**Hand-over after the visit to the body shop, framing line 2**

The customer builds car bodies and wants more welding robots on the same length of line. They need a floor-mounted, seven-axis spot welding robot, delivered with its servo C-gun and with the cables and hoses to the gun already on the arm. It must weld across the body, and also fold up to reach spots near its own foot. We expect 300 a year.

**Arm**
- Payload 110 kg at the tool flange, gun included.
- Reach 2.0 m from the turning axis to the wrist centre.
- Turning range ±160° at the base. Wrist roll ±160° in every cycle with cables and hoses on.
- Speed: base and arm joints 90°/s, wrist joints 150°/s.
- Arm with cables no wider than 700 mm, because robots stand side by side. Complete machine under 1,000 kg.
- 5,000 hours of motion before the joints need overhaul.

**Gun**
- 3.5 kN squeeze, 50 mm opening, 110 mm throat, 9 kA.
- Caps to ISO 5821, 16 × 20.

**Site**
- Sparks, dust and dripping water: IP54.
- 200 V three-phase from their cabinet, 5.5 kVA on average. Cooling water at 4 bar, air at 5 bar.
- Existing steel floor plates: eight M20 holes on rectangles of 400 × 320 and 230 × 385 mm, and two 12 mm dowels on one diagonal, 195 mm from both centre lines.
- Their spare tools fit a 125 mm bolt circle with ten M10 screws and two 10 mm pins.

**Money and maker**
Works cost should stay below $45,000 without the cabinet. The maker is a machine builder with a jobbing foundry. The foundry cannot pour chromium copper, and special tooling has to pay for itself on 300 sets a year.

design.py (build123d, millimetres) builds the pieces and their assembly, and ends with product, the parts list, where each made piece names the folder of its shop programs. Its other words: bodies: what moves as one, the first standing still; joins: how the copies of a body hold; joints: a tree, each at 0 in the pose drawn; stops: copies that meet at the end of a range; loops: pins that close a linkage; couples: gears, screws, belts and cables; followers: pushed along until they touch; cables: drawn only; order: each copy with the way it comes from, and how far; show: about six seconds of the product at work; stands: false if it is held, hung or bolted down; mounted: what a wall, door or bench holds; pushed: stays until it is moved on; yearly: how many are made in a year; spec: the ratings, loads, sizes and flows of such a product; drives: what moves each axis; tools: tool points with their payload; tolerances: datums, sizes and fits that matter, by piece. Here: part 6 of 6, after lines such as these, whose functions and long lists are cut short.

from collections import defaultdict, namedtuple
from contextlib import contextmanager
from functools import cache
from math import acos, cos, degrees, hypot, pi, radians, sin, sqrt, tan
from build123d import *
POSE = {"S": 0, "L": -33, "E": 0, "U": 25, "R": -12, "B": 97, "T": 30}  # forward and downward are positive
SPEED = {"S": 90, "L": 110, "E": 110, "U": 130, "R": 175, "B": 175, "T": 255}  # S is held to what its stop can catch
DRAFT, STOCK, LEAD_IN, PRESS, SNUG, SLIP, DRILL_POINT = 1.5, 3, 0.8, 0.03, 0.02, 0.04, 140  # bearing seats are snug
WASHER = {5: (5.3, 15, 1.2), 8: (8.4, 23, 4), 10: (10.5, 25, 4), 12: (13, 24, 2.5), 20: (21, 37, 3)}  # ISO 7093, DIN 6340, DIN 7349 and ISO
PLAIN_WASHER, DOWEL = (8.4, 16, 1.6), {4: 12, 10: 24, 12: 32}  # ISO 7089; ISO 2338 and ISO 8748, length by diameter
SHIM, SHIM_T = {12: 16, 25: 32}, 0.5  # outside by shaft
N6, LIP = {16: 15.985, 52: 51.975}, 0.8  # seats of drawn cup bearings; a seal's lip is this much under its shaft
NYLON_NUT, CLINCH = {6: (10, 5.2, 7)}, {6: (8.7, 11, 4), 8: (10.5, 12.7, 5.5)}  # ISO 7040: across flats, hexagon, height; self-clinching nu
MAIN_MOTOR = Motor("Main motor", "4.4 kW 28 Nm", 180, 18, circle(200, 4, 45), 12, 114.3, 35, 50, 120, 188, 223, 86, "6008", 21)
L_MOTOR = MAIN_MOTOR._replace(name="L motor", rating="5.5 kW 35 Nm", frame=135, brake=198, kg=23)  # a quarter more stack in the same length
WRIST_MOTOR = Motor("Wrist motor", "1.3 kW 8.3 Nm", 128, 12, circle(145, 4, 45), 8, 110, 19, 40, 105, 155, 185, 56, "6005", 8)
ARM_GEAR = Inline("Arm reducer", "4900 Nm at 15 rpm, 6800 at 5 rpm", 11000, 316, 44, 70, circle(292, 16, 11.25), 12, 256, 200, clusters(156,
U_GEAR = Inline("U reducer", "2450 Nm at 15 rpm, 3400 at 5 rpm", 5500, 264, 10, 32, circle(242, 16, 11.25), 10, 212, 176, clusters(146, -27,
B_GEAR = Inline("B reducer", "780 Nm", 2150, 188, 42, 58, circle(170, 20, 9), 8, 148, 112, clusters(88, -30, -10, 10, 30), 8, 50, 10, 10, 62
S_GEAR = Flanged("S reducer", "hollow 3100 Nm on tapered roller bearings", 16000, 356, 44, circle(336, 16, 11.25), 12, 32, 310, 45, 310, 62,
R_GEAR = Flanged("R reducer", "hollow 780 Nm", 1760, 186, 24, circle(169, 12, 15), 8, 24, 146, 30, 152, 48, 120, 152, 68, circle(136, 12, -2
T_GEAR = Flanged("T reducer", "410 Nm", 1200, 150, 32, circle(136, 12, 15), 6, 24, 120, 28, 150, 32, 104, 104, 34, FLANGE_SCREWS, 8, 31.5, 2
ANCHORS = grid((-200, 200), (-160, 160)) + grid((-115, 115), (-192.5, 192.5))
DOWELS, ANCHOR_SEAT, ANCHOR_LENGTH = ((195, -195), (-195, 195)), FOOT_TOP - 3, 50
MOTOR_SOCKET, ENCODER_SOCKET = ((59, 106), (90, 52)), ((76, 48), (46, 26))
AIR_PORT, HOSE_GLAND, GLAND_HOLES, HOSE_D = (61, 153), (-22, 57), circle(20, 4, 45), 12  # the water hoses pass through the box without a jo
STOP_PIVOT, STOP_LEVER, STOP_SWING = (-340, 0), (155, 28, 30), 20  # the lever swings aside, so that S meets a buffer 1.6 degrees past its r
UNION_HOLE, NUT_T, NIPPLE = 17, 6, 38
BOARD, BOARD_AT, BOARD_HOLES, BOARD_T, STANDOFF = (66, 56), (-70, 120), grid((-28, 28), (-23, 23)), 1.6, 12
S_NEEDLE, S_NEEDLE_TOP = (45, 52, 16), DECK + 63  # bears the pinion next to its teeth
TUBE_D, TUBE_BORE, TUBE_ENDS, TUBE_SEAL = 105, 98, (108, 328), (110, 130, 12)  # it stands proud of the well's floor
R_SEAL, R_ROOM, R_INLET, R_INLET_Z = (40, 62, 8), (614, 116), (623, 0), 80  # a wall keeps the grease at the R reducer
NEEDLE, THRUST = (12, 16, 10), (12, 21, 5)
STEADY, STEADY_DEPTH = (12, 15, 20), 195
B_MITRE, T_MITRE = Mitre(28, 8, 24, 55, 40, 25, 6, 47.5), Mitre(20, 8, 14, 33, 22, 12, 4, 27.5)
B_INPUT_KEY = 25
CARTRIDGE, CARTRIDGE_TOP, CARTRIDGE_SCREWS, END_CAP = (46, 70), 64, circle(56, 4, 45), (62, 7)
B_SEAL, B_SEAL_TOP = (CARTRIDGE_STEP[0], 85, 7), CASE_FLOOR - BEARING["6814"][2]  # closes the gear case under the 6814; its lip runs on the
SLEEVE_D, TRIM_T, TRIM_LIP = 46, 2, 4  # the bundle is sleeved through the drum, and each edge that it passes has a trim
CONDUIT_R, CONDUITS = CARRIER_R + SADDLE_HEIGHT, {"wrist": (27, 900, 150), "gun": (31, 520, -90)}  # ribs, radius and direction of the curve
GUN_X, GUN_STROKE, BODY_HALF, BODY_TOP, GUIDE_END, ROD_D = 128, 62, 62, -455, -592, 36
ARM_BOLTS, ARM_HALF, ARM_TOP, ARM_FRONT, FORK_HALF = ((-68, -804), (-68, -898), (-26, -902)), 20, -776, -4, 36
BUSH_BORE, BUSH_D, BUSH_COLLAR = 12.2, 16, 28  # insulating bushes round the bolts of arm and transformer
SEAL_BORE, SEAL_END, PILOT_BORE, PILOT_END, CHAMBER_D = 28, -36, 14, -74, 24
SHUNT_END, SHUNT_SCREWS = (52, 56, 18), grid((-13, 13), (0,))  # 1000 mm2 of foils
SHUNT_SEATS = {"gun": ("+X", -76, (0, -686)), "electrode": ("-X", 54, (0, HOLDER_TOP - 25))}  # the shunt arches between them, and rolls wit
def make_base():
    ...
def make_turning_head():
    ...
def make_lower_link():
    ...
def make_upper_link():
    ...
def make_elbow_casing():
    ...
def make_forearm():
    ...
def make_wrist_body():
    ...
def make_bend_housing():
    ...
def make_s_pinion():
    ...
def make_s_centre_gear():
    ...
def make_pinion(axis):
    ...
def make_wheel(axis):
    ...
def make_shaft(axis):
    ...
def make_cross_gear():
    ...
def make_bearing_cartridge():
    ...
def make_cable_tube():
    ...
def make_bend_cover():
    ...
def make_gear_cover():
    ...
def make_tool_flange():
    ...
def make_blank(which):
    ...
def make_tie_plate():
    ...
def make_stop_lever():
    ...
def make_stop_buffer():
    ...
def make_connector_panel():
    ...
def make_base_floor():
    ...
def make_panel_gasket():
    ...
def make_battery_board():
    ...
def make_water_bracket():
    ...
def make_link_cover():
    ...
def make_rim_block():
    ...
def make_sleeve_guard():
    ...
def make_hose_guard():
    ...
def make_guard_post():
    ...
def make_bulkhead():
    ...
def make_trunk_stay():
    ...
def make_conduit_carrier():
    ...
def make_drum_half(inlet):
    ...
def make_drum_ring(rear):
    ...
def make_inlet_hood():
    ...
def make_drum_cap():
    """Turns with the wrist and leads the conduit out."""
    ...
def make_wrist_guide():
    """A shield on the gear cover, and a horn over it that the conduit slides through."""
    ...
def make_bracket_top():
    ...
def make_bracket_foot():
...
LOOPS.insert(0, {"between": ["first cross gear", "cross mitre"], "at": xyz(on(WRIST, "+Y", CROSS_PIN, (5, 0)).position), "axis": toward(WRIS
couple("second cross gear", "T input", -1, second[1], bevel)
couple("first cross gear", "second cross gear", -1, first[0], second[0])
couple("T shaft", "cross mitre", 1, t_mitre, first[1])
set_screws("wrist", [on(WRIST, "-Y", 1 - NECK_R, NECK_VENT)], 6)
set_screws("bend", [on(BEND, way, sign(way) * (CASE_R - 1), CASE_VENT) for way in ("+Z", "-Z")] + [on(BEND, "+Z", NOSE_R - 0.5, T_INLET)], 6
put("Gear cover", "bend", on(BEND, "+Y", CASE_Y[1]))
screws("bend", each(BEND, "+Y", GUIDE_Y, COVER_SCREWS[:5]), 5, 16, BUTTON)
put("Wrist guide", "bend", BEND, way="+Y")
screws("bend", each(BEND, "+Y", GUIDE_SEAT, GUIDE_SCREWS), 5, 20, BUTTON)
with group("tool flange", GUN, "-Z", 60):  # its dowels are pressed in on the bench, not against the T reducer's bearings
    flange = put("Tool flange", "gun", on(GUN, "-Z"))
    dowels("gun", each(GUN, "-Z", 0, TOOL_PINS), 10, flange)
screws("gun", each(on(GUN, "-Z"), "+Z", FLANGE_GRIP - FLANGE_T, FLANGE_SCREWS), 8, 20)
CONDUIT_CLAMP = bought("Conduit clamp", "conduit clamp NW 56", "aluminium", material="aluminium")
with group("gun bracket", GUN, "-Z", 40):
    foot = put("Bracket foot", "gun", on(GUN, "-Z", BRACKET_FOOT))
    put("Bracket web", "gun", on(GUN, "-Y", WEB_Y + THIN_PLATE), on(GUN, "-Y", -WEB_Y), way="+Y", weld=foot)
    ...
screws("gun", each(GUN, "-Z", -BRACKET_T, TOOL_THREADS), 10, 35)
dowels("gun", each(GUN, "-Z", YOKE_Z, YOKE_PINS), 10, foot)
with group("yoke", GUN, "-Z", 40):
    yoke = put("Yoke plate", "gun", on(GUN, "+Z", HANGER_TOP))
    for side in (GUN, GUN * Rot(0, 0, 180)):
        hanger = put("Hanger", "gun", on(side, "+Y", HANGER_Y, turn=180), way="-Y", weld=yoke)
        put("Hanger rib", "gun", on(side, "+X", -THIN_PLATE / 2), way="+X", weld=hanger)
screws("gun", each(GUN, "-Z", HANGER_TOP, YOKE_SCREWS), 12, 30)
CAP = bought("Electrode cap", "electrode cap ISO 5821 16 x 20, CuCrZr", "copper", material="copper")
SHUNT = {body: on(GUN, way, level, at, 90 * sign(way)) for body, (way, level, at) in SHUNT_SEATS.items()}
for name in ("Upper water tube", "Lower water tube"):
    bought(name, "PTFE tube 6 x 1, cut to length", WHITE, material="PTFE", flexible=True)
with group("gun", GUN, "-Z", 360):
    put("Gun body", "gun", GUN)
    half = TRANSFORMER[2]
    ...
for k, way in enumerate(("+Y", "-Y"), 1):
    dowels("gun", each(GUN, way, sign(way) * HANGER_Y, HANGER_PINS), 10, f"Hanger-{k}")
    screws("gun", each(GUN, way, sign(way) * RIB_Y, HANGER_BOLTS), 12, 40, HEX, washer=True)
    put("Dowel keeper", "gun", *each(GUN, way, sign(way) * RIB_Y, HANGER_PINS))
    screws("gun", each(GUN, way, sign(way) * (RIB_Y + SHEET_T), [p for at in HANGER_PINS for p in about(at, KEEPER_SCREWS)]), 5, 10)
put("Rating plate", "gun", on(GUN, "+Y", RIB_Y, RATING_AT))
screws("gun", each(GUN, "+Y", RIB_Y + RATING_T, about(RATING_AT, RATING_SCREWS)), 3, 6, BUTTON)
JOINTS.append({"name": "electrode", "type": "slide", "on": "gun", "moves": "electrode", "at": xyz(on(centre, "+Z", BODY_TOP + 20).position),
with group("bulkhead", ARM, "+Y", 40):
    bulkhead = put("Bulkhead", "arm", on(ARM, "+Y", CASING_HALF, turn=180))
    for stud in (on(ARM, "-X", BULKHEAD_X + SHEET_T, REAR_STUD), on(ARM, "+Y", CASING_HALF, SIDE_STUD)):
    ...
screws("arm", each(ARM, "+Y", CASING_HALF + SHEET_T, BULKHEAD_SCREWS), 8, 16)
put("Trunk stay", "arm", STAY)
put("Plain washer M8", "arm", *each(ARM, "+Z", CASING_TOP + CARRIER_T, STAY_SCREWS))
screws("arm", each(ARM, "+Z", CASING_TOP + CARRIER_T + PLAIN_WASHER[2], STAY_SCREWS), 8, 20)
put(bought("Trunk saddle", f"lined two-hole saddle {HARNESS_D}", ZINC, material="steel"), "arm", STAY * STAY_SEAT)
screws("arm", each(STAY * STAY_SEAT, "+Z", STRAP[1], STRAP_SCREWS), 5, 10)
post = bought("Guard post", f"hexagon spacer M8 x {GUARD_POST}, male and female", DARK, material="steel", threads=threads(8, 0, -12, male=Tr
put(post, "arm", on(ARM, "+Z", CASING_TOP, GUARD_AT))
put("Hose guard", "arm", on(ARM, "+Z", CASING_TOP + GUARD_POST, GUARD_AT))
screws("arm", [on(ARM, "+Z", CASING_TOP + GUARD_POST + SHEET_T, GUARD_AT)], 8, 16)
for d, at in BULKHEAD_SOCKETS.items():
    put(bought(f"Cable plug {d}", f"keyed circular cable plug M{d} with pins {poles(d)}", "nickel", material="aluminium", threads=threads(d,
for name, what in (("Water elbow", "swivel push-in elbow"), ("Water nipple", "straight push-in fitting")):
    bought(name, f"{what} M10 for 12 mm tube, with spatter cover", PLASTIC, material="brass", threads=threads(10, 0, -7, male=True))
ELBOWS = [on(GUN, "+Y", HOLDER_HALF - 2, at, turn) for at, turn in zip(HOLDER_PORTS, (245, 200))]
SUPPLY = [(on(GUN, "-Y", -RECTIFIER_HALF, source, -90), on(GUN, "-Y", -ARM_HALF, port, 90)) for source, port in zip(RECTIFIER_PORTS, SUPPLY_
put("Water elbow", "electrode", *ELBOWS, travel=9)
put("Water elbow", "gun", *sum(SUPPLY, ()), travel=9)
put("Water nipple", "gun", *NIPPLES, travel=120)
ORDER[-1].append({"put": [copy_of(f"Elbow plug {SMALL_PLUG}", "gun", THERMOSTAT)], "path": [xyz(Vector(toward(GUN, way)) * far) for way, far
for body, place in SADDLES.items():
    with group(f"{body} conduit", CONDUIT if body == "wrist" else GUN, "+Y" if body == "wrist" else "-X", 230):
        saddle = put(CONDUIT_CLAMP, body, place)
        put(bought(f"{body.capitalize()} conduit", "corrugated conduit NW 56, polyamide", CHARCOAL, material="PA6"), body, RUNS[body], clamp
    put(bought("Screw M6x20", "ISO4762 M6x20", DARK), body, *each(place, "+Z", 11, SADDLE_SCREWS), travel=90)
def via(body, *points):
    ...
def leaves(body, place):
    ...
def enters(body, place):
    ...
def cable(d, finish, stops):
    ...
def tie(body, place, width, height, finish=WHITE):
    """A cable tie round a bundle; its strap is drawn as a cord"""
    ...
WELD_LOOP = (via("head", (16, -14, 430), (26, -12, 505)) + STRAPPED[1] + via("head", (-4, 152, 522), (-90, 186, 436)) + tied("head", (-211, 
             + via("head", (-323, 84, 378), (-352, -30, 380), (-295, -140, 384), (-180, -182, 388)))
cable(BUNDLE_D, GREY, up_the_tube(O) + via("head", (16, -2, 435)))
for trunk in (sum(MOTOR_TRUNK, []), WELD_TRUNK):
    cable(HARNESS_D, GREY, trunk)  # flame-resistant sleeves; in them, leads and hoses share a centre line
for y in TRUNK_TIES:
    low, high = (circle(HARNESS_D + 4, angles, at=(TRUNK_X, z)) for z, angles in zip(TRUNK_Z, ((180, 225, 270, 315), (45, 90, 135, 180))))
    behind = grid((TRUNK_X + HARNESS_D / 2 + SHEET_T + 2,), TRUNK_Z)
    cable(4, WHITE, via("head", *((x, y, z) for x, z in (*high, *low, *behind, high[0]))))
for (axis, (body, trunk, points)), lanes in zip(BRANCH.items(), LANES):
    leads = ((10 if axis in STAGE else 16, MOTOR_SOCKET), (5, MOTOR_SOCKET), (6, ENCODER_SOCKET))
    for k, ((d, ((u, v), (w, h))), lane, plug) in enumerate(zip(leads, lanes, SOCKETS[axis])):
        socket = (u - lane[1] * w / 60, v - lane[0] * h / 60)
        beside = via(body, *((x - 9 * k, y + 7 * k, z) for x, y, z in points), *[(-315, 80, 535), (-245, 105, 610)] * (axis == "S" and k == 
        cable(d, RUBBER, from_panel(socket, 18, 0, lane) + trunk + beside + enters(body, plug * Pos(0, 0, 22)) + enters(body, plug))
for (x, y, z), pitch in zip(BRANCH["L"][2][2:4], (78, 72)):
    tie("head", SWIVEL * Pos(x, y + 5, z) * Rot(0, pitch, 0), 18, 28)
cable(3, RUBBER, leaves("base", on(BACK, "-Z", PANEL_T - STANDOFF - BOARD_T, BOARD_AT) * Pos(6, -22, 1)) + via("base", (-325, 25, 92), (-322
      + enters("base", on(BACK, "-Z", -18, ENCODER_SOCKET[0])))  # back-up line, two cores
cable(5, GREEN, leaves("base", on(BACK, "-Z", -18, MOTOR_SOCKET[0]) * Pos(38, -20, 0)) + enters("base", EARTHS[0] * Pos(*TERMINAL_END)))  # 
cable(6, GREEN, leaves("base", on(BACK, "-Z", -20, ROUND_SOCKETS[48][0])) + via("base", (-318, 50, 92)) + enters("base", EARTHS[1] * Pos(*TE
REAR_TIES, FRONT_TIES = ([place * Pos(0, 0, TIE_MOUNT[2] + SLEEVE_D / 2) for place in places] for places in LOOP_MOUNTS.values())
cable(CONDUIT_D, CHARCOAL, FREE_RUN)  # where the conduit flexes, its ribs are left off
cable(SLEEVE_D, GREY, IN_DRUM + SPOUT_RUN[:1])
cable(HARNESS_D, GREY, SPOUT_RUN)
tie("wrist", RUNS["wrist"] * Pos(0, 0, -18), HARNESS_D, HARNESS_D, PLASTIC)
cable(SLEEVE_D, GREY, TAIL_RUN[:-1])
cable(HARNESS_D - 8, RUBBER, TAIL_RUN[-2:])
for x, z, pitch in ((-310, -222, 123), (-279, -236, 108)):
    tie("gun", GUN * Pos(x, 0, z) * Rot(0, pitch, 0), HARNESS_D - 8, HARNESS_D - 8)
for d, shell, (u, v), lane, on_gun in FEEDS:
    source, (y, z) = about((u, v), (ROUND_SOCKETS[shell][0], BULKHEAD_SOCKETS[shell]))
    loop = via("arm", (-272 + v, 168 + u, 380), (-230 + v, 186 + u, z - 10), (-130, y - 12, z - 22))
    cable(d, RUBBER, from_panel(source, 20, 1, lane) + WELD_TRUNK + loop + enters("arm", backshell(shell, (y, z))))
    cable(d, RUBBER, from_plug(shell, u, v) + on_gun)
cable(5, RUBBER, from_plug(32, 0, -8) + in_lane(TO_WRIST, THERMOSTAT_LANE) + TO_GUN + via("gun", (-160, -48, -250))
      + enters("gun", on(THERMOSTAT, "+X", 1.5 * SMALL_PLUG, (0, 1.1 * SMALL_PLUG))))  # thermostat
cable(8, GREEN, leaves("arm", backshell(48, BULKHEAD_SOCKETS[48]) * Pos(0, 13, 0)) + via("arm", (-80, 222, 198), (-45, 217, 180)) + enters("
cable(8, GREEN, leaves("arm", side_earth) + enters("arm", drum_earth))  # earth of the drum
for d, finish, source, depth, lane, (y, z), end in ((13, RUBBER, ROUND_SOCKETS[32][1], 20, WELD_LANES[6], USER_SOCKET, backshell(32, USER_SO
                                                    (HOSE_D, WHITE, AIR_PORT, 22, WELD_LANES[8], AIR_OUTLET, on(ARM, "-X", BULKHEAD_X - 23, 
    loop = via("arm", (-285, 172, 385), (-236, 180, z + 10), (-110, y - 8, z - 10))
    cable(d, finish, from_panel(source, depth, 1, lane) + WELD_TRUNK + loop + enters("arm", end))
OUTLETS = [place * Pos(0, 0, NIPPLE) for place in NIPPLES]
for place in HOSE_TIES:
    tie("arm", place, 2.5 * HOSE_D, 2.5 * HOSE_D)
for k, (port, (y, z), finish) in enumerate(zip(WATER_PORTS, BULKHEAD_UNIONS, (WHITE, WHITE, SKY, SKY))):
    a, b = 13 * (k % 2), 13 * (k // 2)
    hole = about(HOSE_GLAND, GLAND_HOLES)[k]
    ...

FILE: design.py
ARCH = [GUN * Pos(x, y, z) * Rot(0, 0, yaw) * Rot(0, pitch, 0) for x, y, z, yaw, pitch in ((-40, 92, -553, 0, -80), (-206, 85, -610, 10, -131), (-266, 48, -730, 90, -158))]
for place in ARCH:
    tie("gun", place, 2 * HOSE_D, HOSE_D)
for k in (0, 1):  # feed and return: between moving holder and fixed arm, transformer and rectifier, rectifier and fixed arm
    a = 13 * k
    arch = via("gun", (48, 82, -586 - a)) + [stop for place in ARCH for stop in leaves("gun", place * Pos(HOSE_D * (0.5 - k), 0, 0))]
    cable(HOSE_D, SKY, leaves("electrode", on(ELBOWS[k], "+X", NIPPLE, (0, NIPPLE))) + arch + enters("gun", OUTLETS[1 - k]))
    cable(HOSE_D, SKY, leaves("gun", OUTLETS[2 + k]) + via("gun", (-288 + 3 * a, 24, -570 - a)) + enters("gun", OUTLETS[5 - k]))
    source, port = (on(elbow, "+X", NIPPLE, (0, NIPPLE)) for elbow in SUPPLY[k])
    cable(HOSE_D, SKY, leaves("gun", source) + enters("gun", port))
# The shunt's foils are 0.1 thick and slide on each other; the innermost rolls on R38, at a strain of 0.13 %
for y in (-19, 0, 19):  # the shunt's foils, 250 long, drawn as three strands
    fixed, moving = (on(SHUNT[body], "+X", SHUNT_END[0] / 2, (side * y, SHUNT_END[2] / 2)) for body, side in (("gun", -1), ("electrode", 1)))
    crown = on(GUN, "+X", (SHUNT_X + SHUNT_SEATS["electrode"][1]) / 2, (y, -562))
    cable(SHUNT_END[2], "copper", leaves("gun", fixed) + leaves("electrode", crown) + enters("electrode", moving * Pos(0, 0, 29)) + enters("electrode", moving))
for body, places in (("arm", REAR_TIES), ("wrist", FRONT_TIES)):  # round the sleeve in the drum, and through the mounts
    for place in places:
        tie(body, place * Pos(0, 0, -2) * Rot(90, 90, 0), SLEEVE_D, SLEEVE_D + 4, PLASTIC)


def copies(name, piece):
    return [place * piece for place in PLACES[name]]


if __name__ == "__main__":
    assembly = Compound(children=[
        *copies("Base", make_base()),  # Base
        *copies("Base floor", make_base_floor()),  # Base floor
        *copies("Clinch nut M8", make_clinch_nut(8)),  # Clinch nut M8
        *copies("Harness clamp", make_harness_clamp()),  # Harness clamp
        *copies("Screw M8x75", make_screw(8, 75)),  # Screw M8x75
        *copies("Button screw M6x10", make_button_screw(6, 10)),  # Button screw M6x10
        *copies("Earth terminal", make_earth_terminal()),  # Earth terminal
        *copies("Panel gasket", make_panel_gasket()),  # Panel gasket
        *copies("Connector panel", make_connector_panel()),  # Connector panel
        *copies("Standoff", make_sleeve(3, 4.2, STANDOFF)),  # Standoff
        *copies("Large blank", make_blank("Large")),  # Large blank
        *copies("Button screw M4x6", make_button_screw(4, 6)),  # Button screw M4x6
        *copies("Small blank", make_blank("Small")),  # Small blank
        *copies("Motor socket", make_square_socket(MOTOR_SOCKET)),  # Motor socket
        *copies("Screw M4x10", make_screw(4, 10)),  # Screw M4x10
        *copies("Encoder socket", make_square_socket(ENCODER_SOCKET)),  # Encoder socket
        *copies("Round socket 32", make_round_socket(32)),  # Round socket 32
        *copies("Lock nut M32", make_nut(32, 39, NUT_T)),  # Lock nut M32
        *copies("Round socket 48", make_round_socket(48)),  # Round socket 48
        *copies("Lock nut M48", make_nut(48, 55, NUT_T)),  # Lock nut M48
        *copies("Hose union", make_union()),  # Hose union
        *copies("Lock nut M16", make_nut(16, 23, NUT_T)),  # Lock nut M16
        *copies("Hose gland", make_hose_gland()),  # Hose gland
        *copies("Earth stud", make_sleeve(0, 6, 12)),  # Earth stud
        *copies("Nylon nut M6", make_nut(6, *NYLON_NUT[6])),  # Nylon nut M6
        *copies("Battery board", make_battery_board()),  # Battery board
        *copies("Screw M3x6", make_screw(3, 6)),  # Screw M3x6
        *copies("Screw M6x16", make_screw(6, 16)),  # Screw M6x16
        *copies("Water bracket", make_water_bracket()),  # Water bracket
        *copies("Tie plate", make_tie_plate()),  # Tie plate
        *copies("Stop lever", make_stop_lever()),  # Stop lever
        *copies("Shoulder screw", make_shoulder_screw()),  # Shoulder screw
        *copies("Stop buffer", make_stop_buffer()),  # Stop buffer
        *copies("Washer M20", make_sleeve(*WASHER[20])),  # Washer M20
        *copies("Screw M20x50", make_screw(20, 50)),  # Screw M20x50
        *copies("Tube seal", make_shaft_seal(TUBE_SEAL[0] - LIP, TUBE_SEAL[1] + 0.3, TUBE_SEAL[2])),  # Tube seal
        *copies("S reducer case", make_reducer_case(S_GEAR)),  # S reducer case
        *copies("S reducer carrier", make_reducer_carrier(S_GEAR)),  # S reducer carrier
        *copies("S reducer input", make_reducer_input(S_GEAR)),  # S reducer input
        *copies("S reducer main bearing", make_main_bearing(S_GEAR)),  # S reducer main bearing
        *copies("S reducer lip seal", make_lip_seal(S_GEAR)),  # S reducer lip seal
        *copies("S reducer O-ring", make_o_ring(S_GEAR)),  # S reducer O-ring
        *copies("Painted screw M12x50", make_screw(12, 50)),  # Painted screw M12x50
        *copies("S centre gear", make_s_centre_gear()),  # S centre gear
        *copies("Turning head", make_turning_head()),  # Turning head
        *copies("Cable tube", make_cable_tube()),  # Cable tube
        *copies("Tube grommet", make_tube_grommet()),  # Tube grommet
        *copies("Tube boot", make_tube_boot()),  # Tube boot
        *copies("Pinion bearing", make_sleeve(S_NEEDLE[0] + SLIP, *S_NEEDLE[1:])),  # Pinion bearing
        *copies("Screw plug M10", make_screw_plug(10)),  # Screw plug M10
        *copies("Painted screw M12x60", make_screw(12, 60)),  # Painted screw M12x60
        *copies("Main motor frame", make_motor_frame(MAIN_MOTOR)),  # Main motor frame
        *copies("Main motor stator", make_motor_stator(MAIN_MOTOR)),  # Main motor stator
        *copies("Main motor brake", make_motor_brake(MAIN_MOTOR)),  # Main motor brake
        *copies("Main motor end cover", make_motor_end_cover(MAIN_MOTOR)),  # Main motor end cover
        *copies("Main motor encoder", make_motor_encoder(MAIN_MOTOR)),  # Main motor encoder
        *copies("Main motor bearing", make_motor_bearing(MAIN_MOTOR)),  # Main motor bearing
        *copies("Main motor rotor", make_motor_rotor(MAIN_MOTOR)),  # Main motor rotor
        *copies("S pinion", make_s_pinion()),  # S pinion
        *copies("Screw M8x120", make_screw(8, 120)),  # Screw M8x120
        *copies("Screw M12x35", make_screw(12, 35)),  # Screw M12x35
        *copies("Elbow plug 40", make_elbow_plug(40)),  # Elbow plug 40
        *copies("Elbow plug 20", make_elbow_plug(20)),  # Elbow plug 20
        *copies("Rim block", make_rim_block()),  # Rim block
        *copies("Screw M8x25", make_screw(8, 25)),  # Screw M8x25
        *copies("Sleeve guard", make_sleeve_guard()),  # Sleeve guard
        *copies("Screw M8x140", make_screw(8, 140)),  # Screw M8x140
        *copies("Coiled pin 12x32", make_sleeve(6, 12, 32)),  # Coiled pin 12x32
        *copies("Arm reducer case", make_reducer_case(ARM_GEAR)),  # Arm reducer case
        *copies("Arm reducer carrier", make_reducer_carrier(ARM_GEAR)),  # Arm reducer carrier
        *copies("Arm reducer input", make_reducer_input(ARM_GEAR)),  # Arm reducer input
        *copies("Arm reducer main bearing", make_main_bearing(ARM_GEAR)),  # Arm reducer main bearing
        *copies("Arm reducer lip seal", make_lip_seal(ARM_GEAR)),  # Arm reducer lip seal
        *copies("Arm reducer O-ring", make_o_ring(ARM_GEAR)),  # Arm reducer O-ring
        *copies("Screw M16x130", make_screw(16, 130)),  # Screw M16x130
        *copies("Set screw M10", make_set_screw(10)),  # Set screw M10
        *copies("L motor frame", make_motor_frame(L_MOTOR)),  # L motor frame
        *copies("L motor stator", make_motor_stator(L_MOTOR)),  # L motor stator
        *copies("L motor brake", make_motor_brake(L_MOTOR)),  # L motor brake
        *copies("L motor end cover", make_motor_end_cover(L_MOTOR)),  # L motor end cover
        *copies("L motor encoder", make_motor_encoder(L_MOTOR)),  # L motor encoder
        *copies("L motor bearing", make_motor_bearing(L_MOTOR)),  # L motor bearing
        *copies("L motor rotor", make_motor_rotor(L_MOTOR)),  # L motor rotor
        *copies("Screw M8x130", make_screw(8, 130)),  # Screw M8x130

        *copies("Lower link", make_lower_link()),  # Lower link
        *copies("Painted screw M12x90", make_screw(12, 90)),  # Painted screw M12x90
        *copies("Upper link", make_upper_link()),  # Upper link
        *copies("Buffer", make_buffer()),  # Buffer
        *copies("Link cover", make_link_cover()),  # Link cover
        *copies("Screw M8x20", make_screw(8, 20)),  # Screw M8x20
        *copies("Elbow casing", make_elbow_casing()),  # Elbow casing
        *copies("U reducer case", make_reducer_case(U_GEAR)),  # U reducer case
        *copies("U reducer carrier", make_reducer_carrier(U_GEAR)),  # U reducer carrier
        *copies("U reducer input", make_reducer_input(U_GEAR)),  # U reducer input
        *copies("U reducer main bearing", make_main_bearing(U_GEAR)),  # U reducer main bearing
        *copies("U reducer lip seal", make_lip_seal(U_GEAR)),  # U reducer lip seal
        *copies("U reducer O-ring", make_o_ring(U_GEAR)),  # U reducer O-ring
        *copies("Screw M12x100", make_screw(12, 100)),  # Screw M12x100
        *copies("Screw M8x90", make_screw(8, 90)),  # Screw M8x90
        *copies("Painted screw M10x60", make_screw(10, 60)),  # Painted screw M10x60
        *copies("Pin 10x24", make_pin(10, 24)),  # Pin 10x24
        *copies("Forearm", make_forearm()),  # Forearm
        *copies("R shaft", make_shaft("R")),  # R shaft
        *copies("Circlip 40", make_circlip(40)),  # Circlip 40
        *copies("Bearing 6008 outer ring", make_bearing_ring("6008", outer=True)),  # Bearing 6008 outer ring
        *copies("Bearing 6008 inner ring", make_bearing_ring("6008", outer=False)),  # Bearing 6008 inner ring
        *copies("Key 10x6x22", make_key(40)),  # Key 10x6x22
        *copies("R wheel", make_wheel("R")),  # R wheel
        *copies("R shaft seal", make_shaft_seal(R_SEAL[0] - LIP, R_SEAL[1] + 0.3, R_SEAL[2])),  # R shaft seal
        *copies("R reducer case", make_reducer_case(R_GEAR)),  # R reducer case
        *copies("R reducer carrier", make_reducer_carrier(R_GEAR)),  # R reducer carrier
        *copies("R reducer input", make_reducer_input(R_GEAR)),  # R reducer input
        *copies("R reducer main bearing", make_main_bearing(R_GEAR)),  # R reducer main bearing
        *copies("R reducer lip seal", make_lip_seal(R_GEAR)),  # R reducer lip seal
        *copies("R reducer O-ring", make_o_ring(R_GEAR)),  # R reducer O-ring
        *copies("Set screw M6", make_set_screw(6)),  # Set screw M6
        *copies("Painted screw M8x40", make_screw(8, 40)),  # Painted screw M8x40
        *copies("Wrist body", make_wrist_body()),  # Wrist body
        *copies("Painted screw M8x55", make_screw(8, 55)),  # Painted screw M8x55
        *copies("B shaft", make_shaft("B")),  # B shaft
        *copies("Steady bush", make_sleeve(STEADY[0] + 2 * SLIP, STEADY[1] - SLIP, STEADY[2])),  # Steady bush
        *copies("Needle bearing", make_sleeve(NEEDLE[0] + SLIP, *NEEDLE[1:])),  # Needle bearing
        *copies("Circlip 25", make_circlip(25)),  # Circlip 25
        *copies("Bearing 6205 outer ring", make_bearing_ring("6205", outer=True)),  # Bearing 6205 outer ring
        *copies("Bearing 6205 inner ring", make_bearing_ring("6205", outer=False)),  # Bearing 6205 inner ring
        *copies("Key 6x4x14", make_key(25)),  # Key 6x4x14
        *copies("Shim 25", make_sleeve(25 + SLIP, SHIM[25], SHIM_T)),  # Shim 25
        *copies("B shaft mitre", make_mitre(B_MITRE, 25)),  # B shaft mitre
        *copies("B wheel", make_wheel("B")),  # B wheel
        *copies("Bearing 6001 outer ring", make_bearing_ring("6001", outer=True)),  # Bearing 6001 outer ring
        *copies("Bearing 6001 inner ring", make_bearing_ring("6001", outer=False)),  # Bearing 6001 inner ring
        *copies("Coiled pin 6x12", make_sleeve(3, 6, 12)),  # Coiled pin 6x12
        *copies("T shaft", make_shaft("T")),  # T shaft
        *copies("Thrust bearing", make_sleeve(*THRUST)),  # Thrust bearing
        *copies("Key 4x4x14", make_key(12)),  # Key 4x4x14
        *copies("Key 4x4x25", make_key(12, B_INPUT_KEY)),  # Key 4x4x25
        *copies("Shim 12", make_sleeve(12 + SLIP, SHIM[12], SHIM_T)),  # Shim 12
        *copies("T mitre", make_mitre(T_MITRE, 12)),  # T mitre
        *copies("Set screw M4", make_set_screw(4)),  # Set screw M4
        *copies("T wheel", make_wheel("T")),  # T wheel
        *copies("Coiled pin 4x26", make_sleeve(2, 4, 26)),  # Coiled pin 4x26
        *copies("End cap", make_sleeve(0, END_CAP[0] + 3 * PRESS, END_CAP[1])),  # End cap
        *copies("Washer M10", make_sleeve(*WASHER[10])),  # Washer M10
        *copies("Screw M10x40", make_screw(10, 40)),  # Screw M10x40
        *copies("Wrist motor frame", make_motor_frame(WRIST_MOTOR)),  # Wrist motor frame
        *copies("Wrist motor stator", make_motor_stator(WRIST_MOTOR)),  # Wrist motor stator
        *copies("Wrist motor brake", make_motor_brake(WRIST_MOTOR)),  # Wrist motor brake
        *copies("Wrist motor end cover", make_motor_end_cover(WRIST_MOTOR)),  # Wrist motor end cover
        *copies("Wrist motor encoder", make_motor_encoder(WRIST_MOTOR)),  # Wrist motor encoder
        *copies("Wrist motor bearing", make_motor_bearing(WRIST_MOTOR)),  # Wrist motor bearing
        *copies("Wrist motor rotor", make_motor_rotor(WRIST_MOTOR)),  # Wrist motor rotor
        *copies("R pinion", make_pinion("R")),  # R pinion
        *copies("Washer M8", make_sleeve(*WASHER[8])),  # Washer M8
        *copies("B pinion", make_pinion("B")),  # B pinion
        *copies("T pinion", make_pinion("T")),  # T pinion
        *copies("Rear drum ring", make_drum_ring(True)),  # Rear drum ring
        *copies("Screw M6x25", make_screw(6, 25)),  # Screw M6x25
        *copies("Tie mount", make_tie_mount()),  # Tie mount
        *copies("Mount screw with locking patch", make_button_screw(5, 12)),  # Mount screw with locking patch
        *copies("Drum top", make_drum_half(True)),  # Drum top
        *copies("Inlet hood", make_inlet_hood()),  # Inlet hood
        *copies("Rivet", make_rivet()),  # Rivet
        *copies("Front drum ring", make_drum_ring(False)),  # Front drum ring
        *copies("Ring trim", make_ring_trim()),  # Ring trim
        *copies("Inlet grommet", make_inlet_grommet()),  # Inlet grommet
        *copies("Inlet saddle", make_inlet_saddle()),  # Inlet saddle
        *copies("Drum bottom", make_drum_half(False)),  # Drum bottom
        *copies("Button screw M5x8", make_button_screw(5, 8)),  # Button screw M5x8
        *copies("Button screw M5x12", make_button_screw(5, 12)),  # Button screw M5x12
        *copies("Slide band", make_slide_band()),  # Slide band
        *copies("Drum cap", make_drum_cap()),  # Drum cap
        *copies("Insert M5", make_insert()),  # Insert M5
        *copies("Conduit carrier", make_conduit_carrier()),  # Conduit carrier
        *copies("Clinch nut M6", make_clinch_nut(6)),  # Clinch nut M6
        *copies("Button screw M5x16", make_button_screw(5, 16)),  # Button screw M5x16
        *copies("Hose clip", make_hose_clip()),  # Hose clip
        *copies("Painted screw M8x60", make_screw(8, 60)),  # Painted screw M8x60
        *copies("Bend housing", make_bend_housing()),  # Bend housing
        *copies("Coiled pin 10x24", make_sleeve(5, 10, 24)),  # Coiled pin 10x24
        *copies("Bearing 6814 outer ring", make_bearing_ring("6814", outer=True)),  # Bearing 6814 outer ring
        *copies("Bearing 6814 inner ring", make_bearing_ring("6814", outer=False)),  # Bearing 6814 inner ring
        *copies("B reducer case", make_reducer_case(B_GEAR)),  # B reducer case
        *copies("B reducer carrier", make_reducer_carrier(B_GEAR)),  # B reducer carrier
        *copies("B reducer input", make_reducer_input(B_GEAR)),  # B reducer input
        *copies("B reducer main bearing", make_main_bearing(B_GEAR)),  # B reducer main bearing
        *copies("B reducer lip seal", make_lip_seal(B_GEAR)),  # B reducer lip seal
        *copies("B reducer O-ring", make_o_ring(B_GEAR)),  # B reducer O-ring
        *copies("B input mitre", make_mitre(B_MITRE, 12)),  # B input mitre
        *copies("Washer M5", make_sleeve(*WASHER[5])),  # Washer M5
        *copies("Screw M5x10", make_screw(5, 10)),  # Screw M5x10
        *copies("Screw M8x60", make_screw(8, 60)),  # Screw M8x60
        *copies("Bend cover", make_bend_cover()),  # Bend cover
        *copies("B support seal", make_shaft_seal(B_SEAL[0] - LIP, B_SEAL[1] + 0.3, B_SEAL[2])),  # B support seal
        *copies("Bearing cartridge", make_bearing_cartridge()),  # Bearing cartridge
        *copies("Cross gear", make_cross_gear()),  # Cross gear
        *copies("Pinned mitre", make_mitre(T_MITRE, 12, pinned=True)),  # Pinned mitre
        *copies("Coiled pin 4x20", make_sleeve(2, 4, 20)),  # Coiled pin 4x20
        *copies("Screw M5x20", make_screw(5, 20)),  # Screw M5x20
        *copies("T reducer case", make_reducer_case(T_GEAR)),  # T reducer case
        *copies("T reducer carrier", make_reducer_carrier(T_GEAR)),  # T reducer carrier
        *copies("T reducer input", make_reducer_input(T_GEAR)),  # T reducer input
        *copies("T reducer main bearing", make_main_bearing(T_GEAR)),  # T reducer main bearing
        *copies("T reducer lip seal", make_lip_seal(T_GEAR)),  # T reducer lip seal
        *copies("T reducer O-ring", make_o_ring(T_GEAR)),  # T reducer O-ring
        *copies("Painted screw M6x35", make_screw(6, 35)),  # Painted screw M6x35
        *copies("Gear cover", make_gear_cover()),  # Gear cover
        *copies("Wrist guide", make_wrist_guide()),  # Wrist guide
        *copies("Button screw M5x20", make_button_screw(5, 20)),  # Button screw M5x20
        *copies("Tool flange", make_tool_flange()),  # Tool flange
        *copies("Bracket foot", make_bracket_foot()),  # Bracket foot
        *copies("Bracket web", make_bracket_web()),  # Bracket web
        *copies("Bracket top", make_bracket_top()),  # Bracket top
        *copies("Conduit tail", make_conduit_tail()),  # Conduit tail
        *copies("Button screw M8x20", make_button_screw(8, 20)),  # Button screw M8x20
        *copies("Screw M10x35", make_screw(10, 35)),  # Screw M10x35
        *copies("Yoke plate", make_yoke_plate()),  # Yoke plate
        *copies("Hanger", make_hanger()),  # Hanger
        *copies("Hanger rib", make_hanger_rib()),  # Hanger rib
        *copies("Screw M12x30", make_screw(12, 30)),  # Screw M12x30
        *copies("Gun body", make_gun_body()),  # Gun body
        *copies("Transformer", make_transformer()),  # Transformer
        *copies("Shunt end", make_shunt_end()),  # Shunt end
        *copies("Transformer insulator", make_transformer_insulator()),  # Transformer insulator
        *copies("Collar bush", make_collar_bush()),  # Collar bush
        *copies("Washer M12", make_sleeve(*WASHER[12])),  # Washer M12
        *copies("Hex bolt M12x35", make_hex_bolt(12, 35)),  # Hex bolt M12x35
        *copies("Fixed arm", make_fixed_arm()),  # Fixed arm
        *copies("Insulating bush", make_sleeve(BUSH_BORE, BUSH_D, 2 * ARM_HALF)),  # Insulating bush
        *copies("Screw plug M20", make_screw_plug(20)),  # Screw plug M20
        *copies("Pin 4x12", make_pin(4, 12)),  # Pin 4x12
        *copies("Bus bar", make_bus_bar()),  # Bus bar
        *copies("Plain washer M8", make_sleeve(*PLAIN_WASHER)),  # Plain washer M8
        *copies("Screw M8x45", make_screw(8, 45)),  # Screw M8x45
        *copies("Arm insulator", make_arm_insulator()),  # Arm insulator
        *copies("Screw M12x90", make_screw(12, 90)),  # Screw M12x90
        *copies("Nut M12", make_nut(12, 18, 10.8)),  # Nut M12
        *copies("Screw M10x60", make_screw(10, 60)),  # Screw M10x60
        *copies("Actuator", make_actuator()),  # Actuator
        *copies("Actuator rod", make_actuator_rod()),  # Actuator rod
        *copies("Moving holder", make_moving_holder()),  # Moving holder
        *copies("Screw M8x35", make_screw(8, 35)),  # Screw M8x35
        *copies("Electrode shank", make_electrode_shank()),  # Electrode shank
        *copies("Upper water tube", make_inner_tube(False)),  # Upper water tube
        *copies("Electrode cap", make_electrode_cap()),  # Electrode cap
        *copies("Electrode adapter", make_electrode_adapter()),  # Electrode adapter
        *copies("Electrode elbow", make_electrode_elbow()),  # Electrode elbow
        *copies("Adapter O-ring", make_cord_ring(SEAL_BORE - 4, 2)),  # Adapter O-ring
        *copies("Pilot O-ring", make_cord_ring(PILOT_BORE - 4, 2)),  # Pilot O-ring
        *copies("Lower water tube", make_inner_tube(True)),  # Lower water tube
        *copies("Screw M8x40", make_screw(8, 40)),  # Screw M8x40
        *copies("Hex bolt M12x40", make_hex_bolt(12, 40)),  # Hex bolt M12x40
        *copies("Dowel keeper", make_dowel_keeper()),  # Dowel keeper
        *copies("Rating plate", make_rating_plate()),  # Rating plate
        *copies("Button screw M3x6", make_button_screw(3, 6)),  # Button screw M3x6
        *copies("Bulkhead", make_bulkhead()),  # Bulkhead
        *copies("Round outlet 48", make_round_socket(48, live=True)),  # Round outlet 48
        *copies("Round outlet 32", make_round_socket(32, live=True)),  # Round outlet 32
        *copies("Backshell 48", make_backshell(48)),  # Backshell 48
        *copies("Backshell 32", make_backshell(32)),  # Backshell 32
        *copies("Trunk stay", make_trunk_stay()),  # Trunk stay
        *copies("Trunk saddle", make_trunk_saddle()),  # Trunk saddle
        *copies("Screw M8x16", make_screw(8, 16)),  # Screw M8x16
        *copies("Guard post", make_guard_post()),  # Guard post
        *copies("Hose guard", make_hose_guard()),  # Hose guard
        *copies("Cable plug 48", make_cable_plug(48)),  # Cable plug 48
        *copies("Cable plug 32", make_cable_plug(32)),  # Cable plug 32
        *copies("Water elbow", make_water_elbow()),  # Water elbow
        *copies("Water nipple", make_water_nipple()),  # Water nipple
        *copies("Conduit clamp", make_conduit_clamp()),  # Conduit clamp
        *copies("Wrist conduit", make_conduit(*CONDUITS["wrist"][:2])),  # Wrist conduit
        *copies("Screw M6x20", make_screw(6, 20)),  # Screw M6x20
        *copies("Gun conduit", make_conduit(*CONDUITS["gun"][:2])),  # Gun conduit
    ])

# Rated and peak torque at each joint, N m; the gun's force, N. Rated is the lesser of motor x ratio less losses, and the reducer's own rating;
# L, E and U hold their greatest load at rest, so theirs is taken at 5 rpm. Stretched out with 110 kg, they hold 6000, 3950 and 2600.
# Top speed is for moves of under a second, at up to three times a motor's rated power. The reducers last 6000 hours of motion
# if the mean torque of the cycle stays under their rating at 15 rpm.
RATING = {"S": (3100, 7800), "L": (6500, 12200), "E": (5200, 12200), "U": (3400, 6100), "R": (780, 1950), "B": (780, 1950), "T": (410, 1020), "electrode": (4000, 6000)}
SPOTS = [{"S": -35, "L": 20, "E": 45, "U": -50, "R": 25, "B": -30, "T": -40}, {"S": 30, "L": 5, "E": 95, "U": -95, "R": -30, "B": -75, "T": 25}]  # two welds
product = {
    "name": "Seven-axis spot welding robot with servo C-gun",
    "yearly": 300,
    "pieces": PIECES,

    "bodies": BODIES,
    "joins": JOINS,
    "joints": JOINTS,
    "loops": LOOPS,
    "couples": COUPLES,
    "followers": [{"joint": "stop lever", "between": [lever, head], "pushed": True}],
    "stops": [{"joint": "electrode", "at": 0, "between": MOTORS["electrode"]}, {"joint": "electrode", "at": GUN_STROKE, "between": [f"{CAP}-1", f"{CAP}-2"]},
              *({"joint": "stop lever", "at": end, "between": [lever, f"Stop buffer-{k}"]} for k, end in ((1, -STOP_SWING), (2, STOP_SWING)))],
    "drives": [{"joint": axis, "by": MOTORS[axis], "rated": rated, "peak": peak, "speed": SPEED.get(axis, 300), "brake": True,
                **({"with": "R"} if axis in ("B", "T") else {})} for axis, (rated, peak) in RATING.items()],  # T's motor also turns with B
    "tools": [{"on": "Tool flange-1", "at": xyz(GUN.position), "payload_kg": 110}],  # 100 with the welding harness; the gun is 87 of it
    # Supply, all from the controller's cabinet (3 x 200 V, 5.5 kVA, 30 A breaker) through the sockets of the base panel:
    #   motor power, 200 V from one amplifier each; the windings give 0.68 N m/A, and 165 V at the 4015 rpm of L and E
    #     L 52 A (110 A peak) and S, E, U 41 A (100 A peak) on 4 x 8 mm2, d 16, and 5 mm pins; R, B, T 12 A (32 A peak) on 4 x 2 mm2, d 10, and 2.5 mm pins
    #   brakes, 24 V from the brake board: 1 A each on 2 x 0.75 mm2, d 5
    #   encoders, 5 V and serial data from each amplifier: 0.3 A each, d 6; the battery board holds their counts with 3.6 V, 0.15 mA, through a 250 mA fuse, a diode and 100 ohms
    #   gun motor, 200 V from an eighth amplifier: 9 A, with its brake and encoder in one cable, d 14
    #   transformer thermostats (winding and diodes, closed when cool), 24 V and 10 mA from the weld timer's interlock input: a pair in that cable
    #     up to the bulkhead, and from its plug a lead of 2 x 0.75 mm2, d 5, to the socket on the transformer's lid
    #   welding, 500 V 1 kHz from the weld timer and its 150 A earth-leakage breaker: 180 A at 50% duty on two cores and an earth of 35 mm2, d 13 each
    #     the 9 V side, 10 kA and 7.1 kA thermal, closes through shunt (7 A/mm2), holder, caps, arm and bus bar (6 A/mm2); both end on water-cooled metal
    #   user wiring, 23 x 0.5 mm2 at 3 A, d 13, and air at 5 bar end at the bulkhead on the elbow casing
    #   earth: base, panel, bulkhead and drum have a terminal each, on a masked seat; every motor, the actuator and the transformer have an earth core
    #   The two-channel stop button, gate and enabling switch are on cabinet and pendant: they drop the amplifiers' contactor and the brakes, and block the weld timer.
    "cables": CABLES,
    "order": ORDER[0],
    "tolerances": {"together": [["Elbow casing", "Forearm"]]},  # bolted up bare, reamed for their two dowels through the forearm's flange, and kept as a pair
    "show": [*({"move": {**spot, "electrode": stroke}, "seconds": seconds} for spot in SPOTS for stroke, seconds in ((0, 1.6), (GUN_STROKE, 0.4), (0, 0.4))),
             {"move": dict.fromkeys(POSE, 0), "seconds": 1.6}],
    "stands": False,
    "mounted": ["Base-1", *(f"Screw M20x{ANCHOR_LENGTH}-{k + 1}" for k in range(len(ANCHORS)))],
    "spec": {"grams": 780000 + 90000, "volts": 200, "watts": 5500, "ip": 54, "mates": [["Tool flange-1", "PCD 125"]],
             "flows": [{"of": "water", "bar": 4, "in": xyz((a * Pos(0, 0, 20)).position), "out": xyz((b * Pos(0, 0, 20)).position), "bore": 4} for a, b in (ELBOWS, [port for _, port in SUPPLY])]},
}
